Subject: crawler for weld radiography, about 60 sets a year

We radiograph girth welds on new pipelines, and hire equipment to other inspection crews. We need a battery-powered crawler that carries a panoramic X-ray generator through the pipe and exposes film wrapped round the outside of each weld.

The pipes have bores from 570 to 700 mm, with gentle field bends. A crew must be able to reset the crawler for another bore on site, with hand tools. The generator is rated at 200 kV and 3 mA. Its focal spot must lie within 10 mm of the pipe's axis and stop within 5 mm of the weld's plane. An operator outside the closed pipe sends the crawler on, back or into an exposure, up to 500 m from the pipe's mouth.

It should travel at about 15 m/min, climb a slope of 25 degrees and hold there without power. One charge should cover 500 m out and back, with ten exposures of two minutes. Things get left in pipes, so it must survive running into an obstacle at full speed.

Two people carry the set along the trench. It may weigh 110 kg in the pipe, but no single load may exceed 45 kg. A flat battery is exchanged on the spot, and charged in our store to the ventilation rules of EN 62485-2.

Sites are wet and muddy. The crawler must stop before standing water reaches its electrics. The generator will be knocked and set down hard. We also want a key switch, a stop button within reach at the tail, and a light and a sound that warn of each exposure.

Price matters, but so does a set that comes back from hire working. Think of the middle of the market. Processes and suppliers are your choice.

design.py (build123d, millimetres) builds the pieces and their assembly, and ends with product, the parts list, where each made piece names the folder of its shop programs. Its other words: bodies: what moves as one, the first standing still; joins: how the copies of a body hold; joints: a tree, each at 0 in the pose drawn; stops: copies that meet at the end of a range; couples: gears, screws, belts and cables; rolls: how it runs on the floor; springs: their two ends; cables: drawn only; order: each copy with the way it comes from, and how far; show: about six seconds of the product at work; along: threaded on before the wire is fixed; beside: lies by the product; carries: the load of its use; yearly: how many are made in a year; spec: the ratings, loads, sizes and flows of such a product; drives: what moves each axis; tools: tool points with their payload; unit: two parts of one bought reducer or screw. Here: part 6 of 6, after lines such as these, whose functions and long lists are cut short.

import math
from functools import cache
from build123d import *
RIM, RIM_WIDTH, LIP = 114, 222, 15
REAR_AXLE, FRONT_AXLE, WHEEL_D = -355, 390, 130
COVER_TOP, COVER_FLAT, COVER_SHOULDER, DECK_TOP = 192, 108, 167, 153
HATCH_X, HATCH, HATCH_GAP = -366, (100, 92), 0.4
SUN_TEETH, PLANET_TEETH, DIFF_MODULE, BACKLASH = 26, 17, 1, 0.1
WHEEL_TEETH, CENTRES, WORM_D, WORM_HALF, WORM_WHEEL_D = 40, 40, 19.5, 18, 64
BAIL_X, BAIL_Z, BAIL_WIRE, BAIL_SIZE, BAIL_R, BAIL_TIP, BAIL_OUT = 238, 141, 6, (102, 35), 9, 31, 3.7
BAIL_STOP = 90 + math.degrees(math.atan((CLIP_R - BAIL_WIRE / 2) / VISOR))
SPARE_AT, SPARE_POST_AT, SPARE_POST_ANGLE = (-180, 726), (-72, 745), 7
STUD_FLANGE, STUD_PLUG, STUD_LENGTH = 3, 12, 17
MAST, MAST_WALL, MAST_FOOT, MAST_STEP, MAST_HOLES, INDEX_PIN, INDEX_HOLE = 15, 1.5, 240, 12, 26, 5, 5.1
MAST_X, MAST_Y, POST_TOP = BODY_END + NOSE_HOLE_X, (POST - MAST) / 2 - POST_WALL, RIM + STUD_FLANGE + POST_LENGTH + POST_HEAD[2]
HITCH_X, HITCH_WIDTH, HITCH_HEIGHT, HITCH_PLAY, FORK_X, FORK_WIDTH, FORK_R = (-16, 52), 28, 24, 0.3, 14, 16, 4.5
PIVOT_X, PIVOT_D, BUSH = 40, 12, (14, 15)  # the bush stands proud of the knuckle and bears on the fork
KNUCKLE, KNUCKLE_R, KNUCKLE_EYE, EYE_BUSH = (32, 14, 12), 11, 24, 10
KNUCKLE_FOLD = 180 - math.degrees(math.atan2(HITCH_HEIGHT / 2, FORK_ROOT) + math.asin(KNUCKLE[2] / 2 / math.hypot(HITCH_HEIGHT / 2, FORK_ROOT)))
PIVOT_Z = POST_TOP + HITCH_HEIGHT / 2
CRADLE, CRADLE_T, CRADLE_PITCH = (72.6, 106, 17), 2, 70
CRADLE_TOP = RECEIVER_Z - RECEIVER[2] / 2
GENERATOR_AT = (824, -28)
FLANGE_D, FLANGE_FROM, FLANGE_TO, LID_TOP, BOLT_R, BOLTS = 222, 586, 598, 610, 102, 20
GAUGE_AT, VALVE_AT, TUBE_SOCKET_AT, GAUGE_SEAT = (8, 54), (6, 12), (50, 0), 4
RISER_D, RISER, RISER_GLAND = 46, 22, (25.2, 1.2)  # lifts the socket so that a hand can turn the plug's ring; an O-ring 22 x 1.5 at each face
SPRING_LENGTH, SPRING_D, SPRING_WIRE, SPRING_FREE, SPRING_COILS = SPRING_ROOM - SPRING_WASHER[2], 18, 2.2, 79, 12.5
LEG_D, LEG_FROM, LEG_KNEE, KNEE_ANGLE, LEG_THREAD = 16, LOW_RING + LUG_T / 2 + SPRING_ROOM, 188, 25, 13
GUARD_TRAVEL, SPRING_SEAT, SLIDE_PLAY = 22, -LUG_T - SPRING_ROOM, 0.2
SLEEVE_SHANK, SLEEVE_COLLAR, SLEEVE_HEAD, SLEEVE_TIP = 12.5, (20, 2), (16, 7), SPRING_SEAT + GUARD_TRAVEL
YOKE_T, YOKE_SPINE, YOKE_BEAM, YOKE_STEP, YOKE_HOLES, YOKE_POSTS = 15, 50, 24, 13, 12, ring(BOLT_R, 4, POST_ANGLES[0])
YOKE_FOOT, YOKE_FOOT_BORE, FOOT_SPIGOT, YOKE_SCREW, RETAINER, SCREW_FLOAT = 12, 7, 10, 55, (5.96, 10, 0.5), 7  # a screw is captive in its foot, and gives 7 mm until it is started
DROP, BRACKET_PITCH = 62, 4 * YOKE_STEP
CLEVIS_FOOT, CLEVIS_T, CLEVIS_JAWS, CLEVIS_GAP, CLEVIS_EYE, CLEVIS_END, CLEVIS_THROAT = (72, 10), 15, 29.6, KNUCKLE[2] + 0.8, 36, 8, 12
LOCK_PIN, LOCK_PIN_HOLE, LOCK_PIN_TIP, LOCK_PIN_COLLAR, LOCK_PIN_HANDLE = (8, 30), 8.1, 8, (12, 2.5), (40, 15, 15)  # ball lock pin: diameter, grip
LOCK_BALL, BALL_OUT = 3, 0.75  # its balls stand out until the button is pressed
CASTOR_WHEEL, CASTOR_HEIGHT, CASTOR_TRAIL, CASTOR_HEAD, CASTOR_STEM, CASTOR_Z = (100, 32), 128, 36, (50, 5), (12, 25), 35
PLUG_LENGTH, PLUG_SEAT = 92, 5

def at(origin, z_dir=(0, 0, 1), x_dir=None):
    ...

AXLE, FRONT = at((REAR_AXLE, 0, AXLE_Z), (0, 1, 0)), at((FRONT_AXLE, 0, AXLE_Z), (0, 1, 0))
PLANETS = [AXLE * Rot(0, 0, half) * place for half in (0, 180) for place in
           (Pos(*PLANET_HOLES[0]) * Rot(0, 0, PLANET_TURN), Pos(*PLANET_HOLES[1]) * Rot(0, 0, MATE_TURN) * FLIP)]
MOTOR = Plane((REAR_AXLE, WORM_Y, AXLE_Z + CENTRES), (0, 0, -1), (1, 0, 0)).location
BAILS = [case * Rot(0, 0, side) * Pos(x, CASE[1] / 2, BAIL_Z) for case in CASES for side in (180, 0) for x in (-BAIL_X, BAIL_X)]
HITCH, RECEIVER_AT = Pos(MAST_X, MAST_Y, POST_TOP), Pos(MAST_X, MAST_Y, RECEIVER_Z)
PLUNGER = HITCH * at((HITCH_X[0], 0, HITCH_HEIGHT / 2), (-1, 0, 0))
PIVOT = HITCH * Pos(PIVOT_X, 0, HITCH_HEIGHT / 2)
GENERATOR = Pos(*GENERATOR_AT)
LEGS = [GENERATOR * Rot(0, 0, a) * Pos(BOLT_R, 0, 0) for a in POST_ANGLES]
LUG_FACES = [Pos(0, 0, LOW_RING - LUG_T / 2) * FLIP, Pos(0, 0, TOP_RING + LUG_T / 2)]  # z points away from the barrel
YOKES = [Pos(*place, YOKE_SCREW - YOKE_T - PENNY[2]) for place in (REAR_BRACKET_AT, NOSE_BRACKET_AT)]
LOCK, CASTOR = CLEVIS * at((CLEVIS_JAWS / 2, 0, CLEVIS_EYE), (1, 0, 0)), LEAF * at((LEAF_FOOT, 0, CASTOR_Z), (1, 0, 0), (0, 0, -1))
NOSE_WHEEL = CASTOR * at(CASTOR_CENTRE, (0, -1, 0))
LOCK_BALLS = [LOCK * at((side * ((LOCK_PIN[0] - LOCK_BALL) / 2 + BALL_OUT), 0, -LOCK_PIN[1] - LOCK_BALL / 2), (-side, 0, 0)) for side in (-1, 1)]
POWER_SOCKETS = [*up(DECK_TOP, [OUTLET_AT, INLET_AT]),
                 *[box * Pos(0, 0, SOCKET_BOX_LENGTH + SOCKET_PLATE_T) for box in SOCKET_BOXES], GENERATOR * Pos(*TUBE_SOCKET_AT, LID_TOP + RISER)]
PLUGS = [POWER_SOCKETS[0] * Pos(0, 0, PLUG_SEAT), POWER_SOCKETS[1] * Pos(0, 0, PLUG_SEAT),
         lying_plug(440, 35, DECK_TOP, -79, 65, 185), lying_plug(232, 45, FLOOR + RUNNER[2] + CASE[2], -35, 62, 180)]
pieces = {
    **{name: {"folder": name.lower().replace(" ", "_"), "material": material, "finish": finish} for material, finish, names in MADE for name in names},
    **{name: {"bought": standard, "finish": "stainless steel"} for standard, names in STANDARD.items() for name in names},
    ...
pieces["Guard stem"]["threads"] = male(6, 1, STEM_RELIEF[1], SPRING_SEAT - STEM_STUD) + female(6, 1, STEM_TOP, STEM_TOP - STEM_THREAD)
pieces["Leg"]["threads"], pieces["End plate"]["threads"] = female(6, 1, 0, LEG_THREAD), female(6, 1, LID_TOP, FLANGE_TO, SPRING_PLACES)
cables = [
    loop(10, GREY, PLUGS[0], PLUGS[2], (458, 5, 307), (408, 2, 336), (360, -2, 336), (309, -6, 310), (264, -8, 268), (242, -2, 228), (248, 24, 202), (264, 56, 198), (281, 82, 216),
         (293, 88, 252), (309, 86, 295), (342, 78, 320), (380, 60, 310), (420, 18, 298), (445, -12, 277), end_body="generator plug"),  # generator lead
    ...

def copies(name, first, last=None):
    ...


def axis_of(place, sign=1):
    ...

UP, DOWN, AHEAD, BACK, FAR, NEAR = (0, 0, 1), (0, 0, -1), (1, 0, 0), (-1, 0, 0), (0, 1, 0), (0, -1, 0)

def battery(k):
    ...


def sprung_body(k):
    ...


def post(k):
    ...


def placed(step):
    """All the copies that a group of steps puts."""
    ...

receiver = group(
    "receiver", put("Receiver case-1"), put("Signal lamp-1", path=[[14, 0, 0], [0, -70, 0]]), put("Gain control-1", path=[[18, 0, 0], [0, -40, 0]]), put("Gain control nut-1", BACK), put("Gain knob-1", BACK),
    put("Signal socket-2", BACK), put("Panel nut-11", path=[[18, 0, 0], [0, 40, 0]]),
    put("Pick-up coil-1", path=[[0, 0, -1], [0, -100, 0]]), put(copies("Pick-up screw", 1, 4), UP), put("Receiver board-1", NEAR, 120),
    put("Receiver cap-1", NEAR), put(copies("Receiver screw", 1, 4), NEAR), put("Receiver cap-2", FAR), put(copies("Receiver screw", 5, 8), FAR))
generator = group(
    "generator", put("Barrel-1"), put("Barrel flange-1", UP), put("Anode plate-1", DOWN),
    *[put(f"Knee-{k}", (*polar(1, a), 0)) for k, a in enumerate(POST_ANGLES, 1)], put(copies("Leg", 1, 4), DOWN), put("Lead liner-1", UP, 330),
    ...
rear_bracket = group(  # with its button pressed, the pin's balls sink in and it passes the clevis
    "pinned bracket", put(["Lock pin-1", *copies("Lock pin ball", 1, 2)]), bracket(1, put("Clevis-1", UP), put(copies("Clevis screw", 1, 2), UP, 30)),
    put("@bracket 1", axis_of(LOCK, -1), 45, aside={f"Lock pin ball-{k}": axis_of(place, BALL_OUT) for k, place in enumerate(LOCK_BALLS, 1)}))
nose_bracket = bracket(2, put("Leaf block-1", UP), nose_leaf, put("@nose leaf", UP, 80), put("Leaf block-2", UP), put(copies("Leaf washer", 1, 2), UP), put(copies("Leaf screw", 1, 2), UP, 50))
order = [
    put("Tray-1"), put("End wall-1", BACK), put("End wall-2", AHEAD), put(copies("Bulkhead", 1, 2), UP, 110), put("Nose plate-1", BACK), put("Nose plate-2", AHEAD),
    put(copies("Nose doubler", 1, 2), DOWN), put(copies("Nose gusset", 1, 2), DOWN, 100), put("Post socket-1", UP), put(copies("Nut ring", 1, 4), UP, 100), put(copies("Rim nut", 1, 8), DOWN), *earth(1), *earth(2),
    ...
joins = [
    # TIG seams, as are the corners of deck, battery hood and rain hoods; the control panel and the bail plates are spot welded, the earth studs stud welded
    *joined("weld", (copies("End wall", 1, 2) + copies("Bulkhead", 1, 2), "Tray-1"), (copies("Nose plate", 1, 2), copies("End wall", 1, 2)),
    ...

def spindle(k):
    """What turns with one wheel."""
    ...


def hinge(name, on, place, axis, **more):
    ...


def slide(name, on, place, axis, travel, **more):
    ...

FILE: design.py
def carried(name, stored, service, room, way=AHEAD, after={}, on="frame"):
    """A piece that lies loose, and is carried by hand to its seat: along the way until it is room past it, round one axis, and back."""
    move, way = service * stored.inverse(), Vector(way).normalized()
    swung = lambda v: (move * Pos(Vector(v))).position - move.position
    axis = max(((swung(FAR) - FAR).cross(swung(other) - other) for other in (AHEAD, UP)), key=abs).normalized()
    turn = axis.cross(Vector(FAR)).get_signed_angle(swung(axis.cross(Vector(FAR))), axis)
    turn = math.copysign(turn, (service.position - stored.position).cross(axis).Z) if abs(turn) > 179 else turn  # a half turn goes over the top
    travel = move.position.dot(axis) / way.dot(axis)
    chord = move.position - way * travel
    pivot = (chord + axis.cross(chord) / math.tan(math.radians(turn) / 2)) / 2
    off, round_, home = {f"{name}.slide": travel + room}, {f"{name}.turn": turn}, {f"{name}.slide": travel}
    joint = {"name": name, "type": "turn-slide", "on": on, "moves": name, "at": list(pivot + axis * (stored.position - pivot).dot(axis)), "axis": list(way), "about": list(axis),
             "range": {"slide": [0, travel + room], "turn": sorted((0, turn))}, "after": {**after, **off}, "loose": True}
    return {"joint": joint, "off": off, "round": round_, "home": home, "short": lambda gap: {f"{name}.slide": travel + gap}}


# In service: the clevis is pinned to the knuckle, the generator lies on the pipe's axis between the two yokes with its guards drawn in, and both leads are screwed on
ON_KNUCKLE = at((MAST_X + PIVOT_X + KNUCKLE_EYE + CLEVIS_EYE + YOKE_T, MAST_Y, PIVOT_Z - DROP), BACK)
ON_RINGS = [Rot(0, 0, -90) * face * Pos(0, 0, SLEEVE_HEAD[1] - GUARD_TRAVEL + YOKE_FOOT) for face in LUG_FACES]
IN_PIPE = ON_KNUCKLE * ON_RINGS[1].inverse()
TUBE_ROOM, TUBE_WAY, PRESSED = 250, Vector(1, 0, 0.05).normalized(), {f"lock ball {k}": BALL_OUT for k in (1, 2)}
TUBE_RISE = TUBE_ROOM * TUBE_WAY.Z
REAR = carried("rear bracket", YOKES[0], GENERATOR * ON_RINGS[1], 70, UP, on="generator")
TUBE = carried("generator", GENERATOR, IN_PIPE, TUBE_ROOM, TUBE_WAY, {**REAR["off"], **REAR["round"]})
ALOFT = {**REAR["off"], **REAR["round"], **TUBE["off"], **TUBE["round"]}
NOSE = carried("nose bracket", YOKES[1], IN_PIPE * ON_RINGS[0], 650, after=ALOFT)
GREY_PLUG = carried("generator plug", PLUGS[2], IN_PIPE * Pos(*TUBE_SOCKET_AT, LID_TOP + RISER + PLUG_SEAT), TUBE_RISE, UP, ALOFT)
BLACK_PLUG = carried("battery plug", PLUGS[3], POWER_SOCKETS[2] * Pos(0, 0, PLUG_SEAT), 13, after={**ALOFT, **GREY_PLUG["off"], **GREY_PLUG["round"]})
RUN_TURN, CREEP_TURN, GENERATOR_KG, PIN_DRAWN, SMALL_PIPE = 400, 25, 21, 32, 9 * MAST_STEP  # the mast comes down so far for the 570 mm pipe
HITCH_RISE, MAST_DROP = CRADLE_TOP - CRADLE_T - POST_TOP - HITCH_HEIGHT, MAST_FOOT - RIM - STUD_FLANGE - STUD_PLUG
GUARDS = {"low guard": (1, UP, LEG_FROM), "top guard": (2, DOWN, LID_TOP)}  # number, the way it gives, z of its springs' seats on the generator


def travelled(turn):
    way = math.radians(turn) * WHEEL_D / 2
    return {"rear axle": turn, "front axle": turn, "spare battery": way, "nose wheel": turn * WHEEL_D / CASTOR_WHEEL[0]}


product = {
    "name": "X-ray pipeline crawler",
    "yearly": 60,
    "pieces": pieces,
    "bodies": {
        "frame": ["Tray-1"],
        "rear axle": ["Differential case-1", "Differential lid-1", "Worm wheel-1", *copies("Differential screw", 1, 4), *copies("Differential dowel", 1, 2), *copies("Case bearing inner", 1, 2)],
        **{name: [f"Half shaft-{k}", f"Sun-{k}", f"Hub key-{k}", f"Hub washer-{k}", *spindle(k)] for k, name in ((1, "near wheel"), (2, "far wheel"))},
        **{f"planet {k}": [f"Planet-{k}"] for k in range(1, 5)},
        "worm": ["Worm-1", "Motor rotor-1", "Motor key-1", "Thrust bearing inner-1", "Nose bearing inner-1", "Worm circlip-1"],
        "front axle": ["Front axle-1", "Gearmotor shaft-1", "Gearmotor key-1", *copies("Front hub key", 1, 2), *copies("Axle cup", 1, 2), *spindle(3), *spindle(4)],
        "mast": ["Mast-1", "Cradle-1", *copies("Cradle screw", 1, 2), *placed(receiver), "Signal plug ring-2", "Signal plug body-2"],
        "hatch": ["Hatch-1"],
        "hitch": ["Hitch-1", "Knuckle pin-1", "Pin screw-1", "Plunger body-1"],
        "index pin": ["Plunger pin-1"],
        "knuckle": ["Knuckle-1", "Knuckle bush-1", "Eye bush-1"],
        "generator": [name for name in placed(generator) if name not in sprung_body(1) + sprung_body(2)],
        **{name: sprung_body(k) for name, (k, _, _) in GUARDS.items()},
        "rear bracket": [name for name in placed(rear_bracket) if not name.startswith("Lock pin")],
        "lock pin": ["Lock pin-1"],
        **{f"lock ball {k}": [f"Lock pin ball-{k}"] for k in (1, 2)},
        "nose bracket": [name for name in placed(nose_bracket) if name not in ("Castor fork-1", "Castor wheel-1")],
        "castor": ["Castor fork-1"],
        "nose wheel": ["Castor wheel-1"],
        "spare battery": [name for name in placed(battery(2)) + placed(post(2)) if name not in copies("Bail", 5, 8)],
        **{f"bail {k}": [f"Bail-{k}"] for k in range(1, 9)},
        "generator plug": ["Power plug ring-3", "Generator plug-1"],
        "battery plug": ["Power plug ring-4", "Battery plug-1"],
    },
    "joins": joins,
    "joints": [
        hinge("rear axle", "frame", AXLE, FAR),
        hinge("near wheel", "rear axle", AXLE, FAR),
        hinge("far wheel", "rear axle", AXLE, FAR),
        *[hinge(f"planet {k}", "rear axle", place, FAR) for k, place in enumerate(PLANETS, 1)],
        hinge("worm", "frame", MOTOR, AHEAD),
        hinge("front axle", "frame", FRONT, FAR),
        slide("hatch", "frame", (HATCH_X, 0, COVER_TOP), UP, (0, 40), loose=True),  # two magnets hold it
        # As drawn, the mast is set for the 700 mm pipe. For 570 mm it comes down, and the hitch goes up it as far. The shorter mast for smaller pipes is not built
        slide("mast", "frame", HITCH.position, UP, (-MAST_DROP, 40), comes_out=True, after={"index pin": 5, "hitch": 10 * MAST_STEP}, holds_by=["Mast screw-1", "Mast-1"]),
        slide("hitch", "mast", HITCH.position, UP, (0, HITCH_RISE), after={"index pin": 5, "knuckle": KNUCKLE_FOLD}, holds_by=["Plunger pin-1", "Mast-1"]),
        slide("index pin", "hitch", PLUNGER.position, BACK, (0, 5)),
        hinge("knuckle", "hitch", PIVOT, FAR, range=[0, 2 * KNUCKLE_FOLD], holds_by="hand"),  # free, so that the generator follows sags; on the lock pin and the castor it follows side bends
        *[piece["joint"] for piece in (REAR, TUBE, NOSE, GREY_PLUG, BLACK_PLUG)],
        *[slide(name, "generator", (*GENERATOR_AT, z), way, (0, GUARD_TRAVEL)) for name, (_, way, z) in GUARDS.items()],
        slide("lock pin", "rear bracket", LOCK.position, axis_of(LOCK), (0, sum(LOCK_PIN) + LOCK_PIN_TIP), comes_out=True, after=PRESSED, holds_by=["Lock pin ball-1", "Clevis-1"]),
        *[slide(name, "lock pin", place.position, axis_of(place), (0, BALL_OUT)) for name, place in zip(PRESSED, LOCK_BALLS)],
        hinge("castor", "nose bracket", CASTOR, axis_of(CASTOR), holds_by="hand"),
        hinge("nose wheel", "castor", NOSE_WHEEL, axis_of(NOSE_WHEEL)),
        slide("spare battery", "frame", (*SPARE_AT, 0), BACK, (0, travelled(RUN_TURN)["spare battery"]), loose=True),
        *[hinge(f"bail {k}", "frame" if k < 5 else "spare battery", bail * Pos(0, BAIL_OUT, 0), axis_of(bail * Rot(0, 90, 0)), range=[0, BAIL_STOP], slack=True, holds_by="hand") for k, bail in enumerate(BAILS, 1)],
    ],
    "stops": [{"joint": "mast", "at": -MAST_DROP, "between": ["Mast-1", "Post stud-1"]},
              {"joint": "hitch", "at": 0, "between": ["Hitch-1", "Post head-1"]}, {"joint": "hitch", "at": HITCH_RISE, "between": ["Hitch-1", "Cradle-1"]},
              *[{"joint": "knuckle", "at": end, "between": ["Knuckle-1", "Hitch-1"]} for end in (0, 2 * KNUCKLE_FOLD)],
              *[{"joint": f"bail {k}", "at": BAIL_STOP, "between": [f"Bail-{k}", f"Right clip-{k}"]} for k in range(1, 9)],
              *[{"joint": name, "at": 0, "between": [f"Guard sleeve-{4 * k}", f"Guard stem-{4 * k}"]} for name, (k, _, _) in GUARDS.items()],
              {"joint": "low guard", "at": GUARD_TRAVEL, "between": ["Guard sleeve-4", "Leg-4"]}, {"joint": "top guard", "at": GUARD_TRAVEL, "between": ["Guard sleeve-8", "End plate-1"]}],
    "springs": [{"copy": spring, "from": ["generator", list((leg * Pos(0, 0, z)).position)], "to": [name, list((leg * Pos(0, 0, z - way[2] * SPRING_LENGTH)).position)]}
                for name, (k, way, z) in GUARDS.items() for spring, leg in zip(copies("Guard spring", 4 * k - 3, 4 * k), LEGS)],
    "couples": [
        {"follows": "worm", "drive": "rear axle", "ratio": -WHEEL_TEETH, "between": ["Worm-1", "Worm wheel-1"], "unit": True},
        *[{"follows": f"planet {k}", "drive": "far wheel", "ratio": -SUN_TEETH / PLANET_TEETH, "between": [f"Planet-{k}", "Sun-2"]} for k in (1, 3)],
        *[{"follows": f"planet {k + 1}", "drive": f"planet {k}", "ratio": -1, "between": [f"Planet-{k + 1}", f"Planet-{k}"]} for k in (1, 3)],
        {"follows": "near wheel", "drive": "planet 2", "ratio": -PLANET_TEETH / SUN_TEETH, "between": ["Sun-1", "Planet-2"]},
    ],
    # 200 W in all: on each axle 100 W at 1500 rpm is 0.64 N m, and through 40 : 1 at 58% it gives 14.5 N m; 37.5 rpm on 130 mm wheels is 15.3 m/min.
    # The rated 25 degree slope takes 27 N m and, with nine tenths of the weight on driven tyres, a friction of 0.52. Each brake holds 40 N m at its axle.
    "drives": [{"joint": joint, "by": by, "rated": 14.5, "peak": 29, "speed": 225, "brake": True}
               for joint, by in (("rear axle", ["Motor stator-1", "Motor rotor-1"]), ("front axle", ["Gearmotor case-1", "Gearmotor shaft-1"]))],
    "tools": [{"on": "Knuckle-1", "at": [MAST_X + PIVOT_X, MAST_Y, PIVOT_Z], "payload_kg": GENERATOR_KG}],  # in service the castor takes about half of it
    "carries": [{"on": ["Knuckle-1"], "newtons": round(9.81 * GENERATOR_KG)}],
    "rolls": {"along": [1, 0, 0], "wheels": [["rear axle", "Tyre-1"], ["rear axle", "Tyre-2"], ["front axle", "Tyre-3"], ["front axle", "Tyre-4"]], "driven_by": "rear axle"},
    "beside": ["Guard ring-1", "Battery pan-2", "Yoke screw-1", "Yoke screw-5"],
    "cables": cables,
    "order": order,
    "show": [
        {"move": {"index pin": 5, "knuckle": KNUCKLE_FOLD, **PRESSED, **REAR["off"], **GREY_PLUG["off"]}, "seconds": 0.4},
        {"move": {"hitch": SMALL_PIPE, "lock pin": PIN_DRAWN, **REAR["round"], **NOSE["off"]}, "seconds": 0.5},
        {"move": {"index pin": 0, **REAR["short"](GUARD_TRAVEL)}, "seconds": 0.2},
        {"move": {"top guard": GUARD_TRAVEL, **REAR["home"]}, "seconds": 0.2},
        {"move": {"mast": TUBE_RISE - SMALL_PIPE, **TUBE["off"]}, "seconds": 0.3},
        {"move": {**TUBE["round"], **GREY_PLUG["round"], **BLACK_PLUG["off"]}, "seconds": 0.5},
        {"move": {"mast": -SMALL_PIPE, **TUBE["home"], **GREY_PLUG["home"], **BLACK_PLUG["round"], **NOSE["round"]}, "seconds": 0.5},
        {"move": {"lock pin": 0, **NOSE["short"](GUARD_TRAVEL), **BLACK_PLUG["home"]}, "seconds": 0.3},
        {"move": {**dict.fromkeys(PRESSED, 0), "low guard": GUARD_TRAVEL, **NOSE["home"]}, "seconds": 0.2},
        {"move": travelled(RUN_TURN), "seconds": 1.8, "steady": True}, {"move": travelled(RUN_TURN - CREEP_TURN), "seconds": 0.8}, {"light": True, "seconds": 0.8}],
    # 100 kg in service, with 42 kg for the second battery and 2 kg for the command unit, which are estimates. 1050 N reach the knuckle when the castor runs into an obstacle at full speed on the level
    "spec": {"grams": 144000, "volts": 120, "watts": 1200,
             "loads": [{"in": "Barrel-1", "bar": 5}, {"on": "Knuckle-1", "newtons": 1050, "way": BACK, "at": [MAST_X + PIVOT_X, MAST_Y, PIVOT_Z]}]},
}
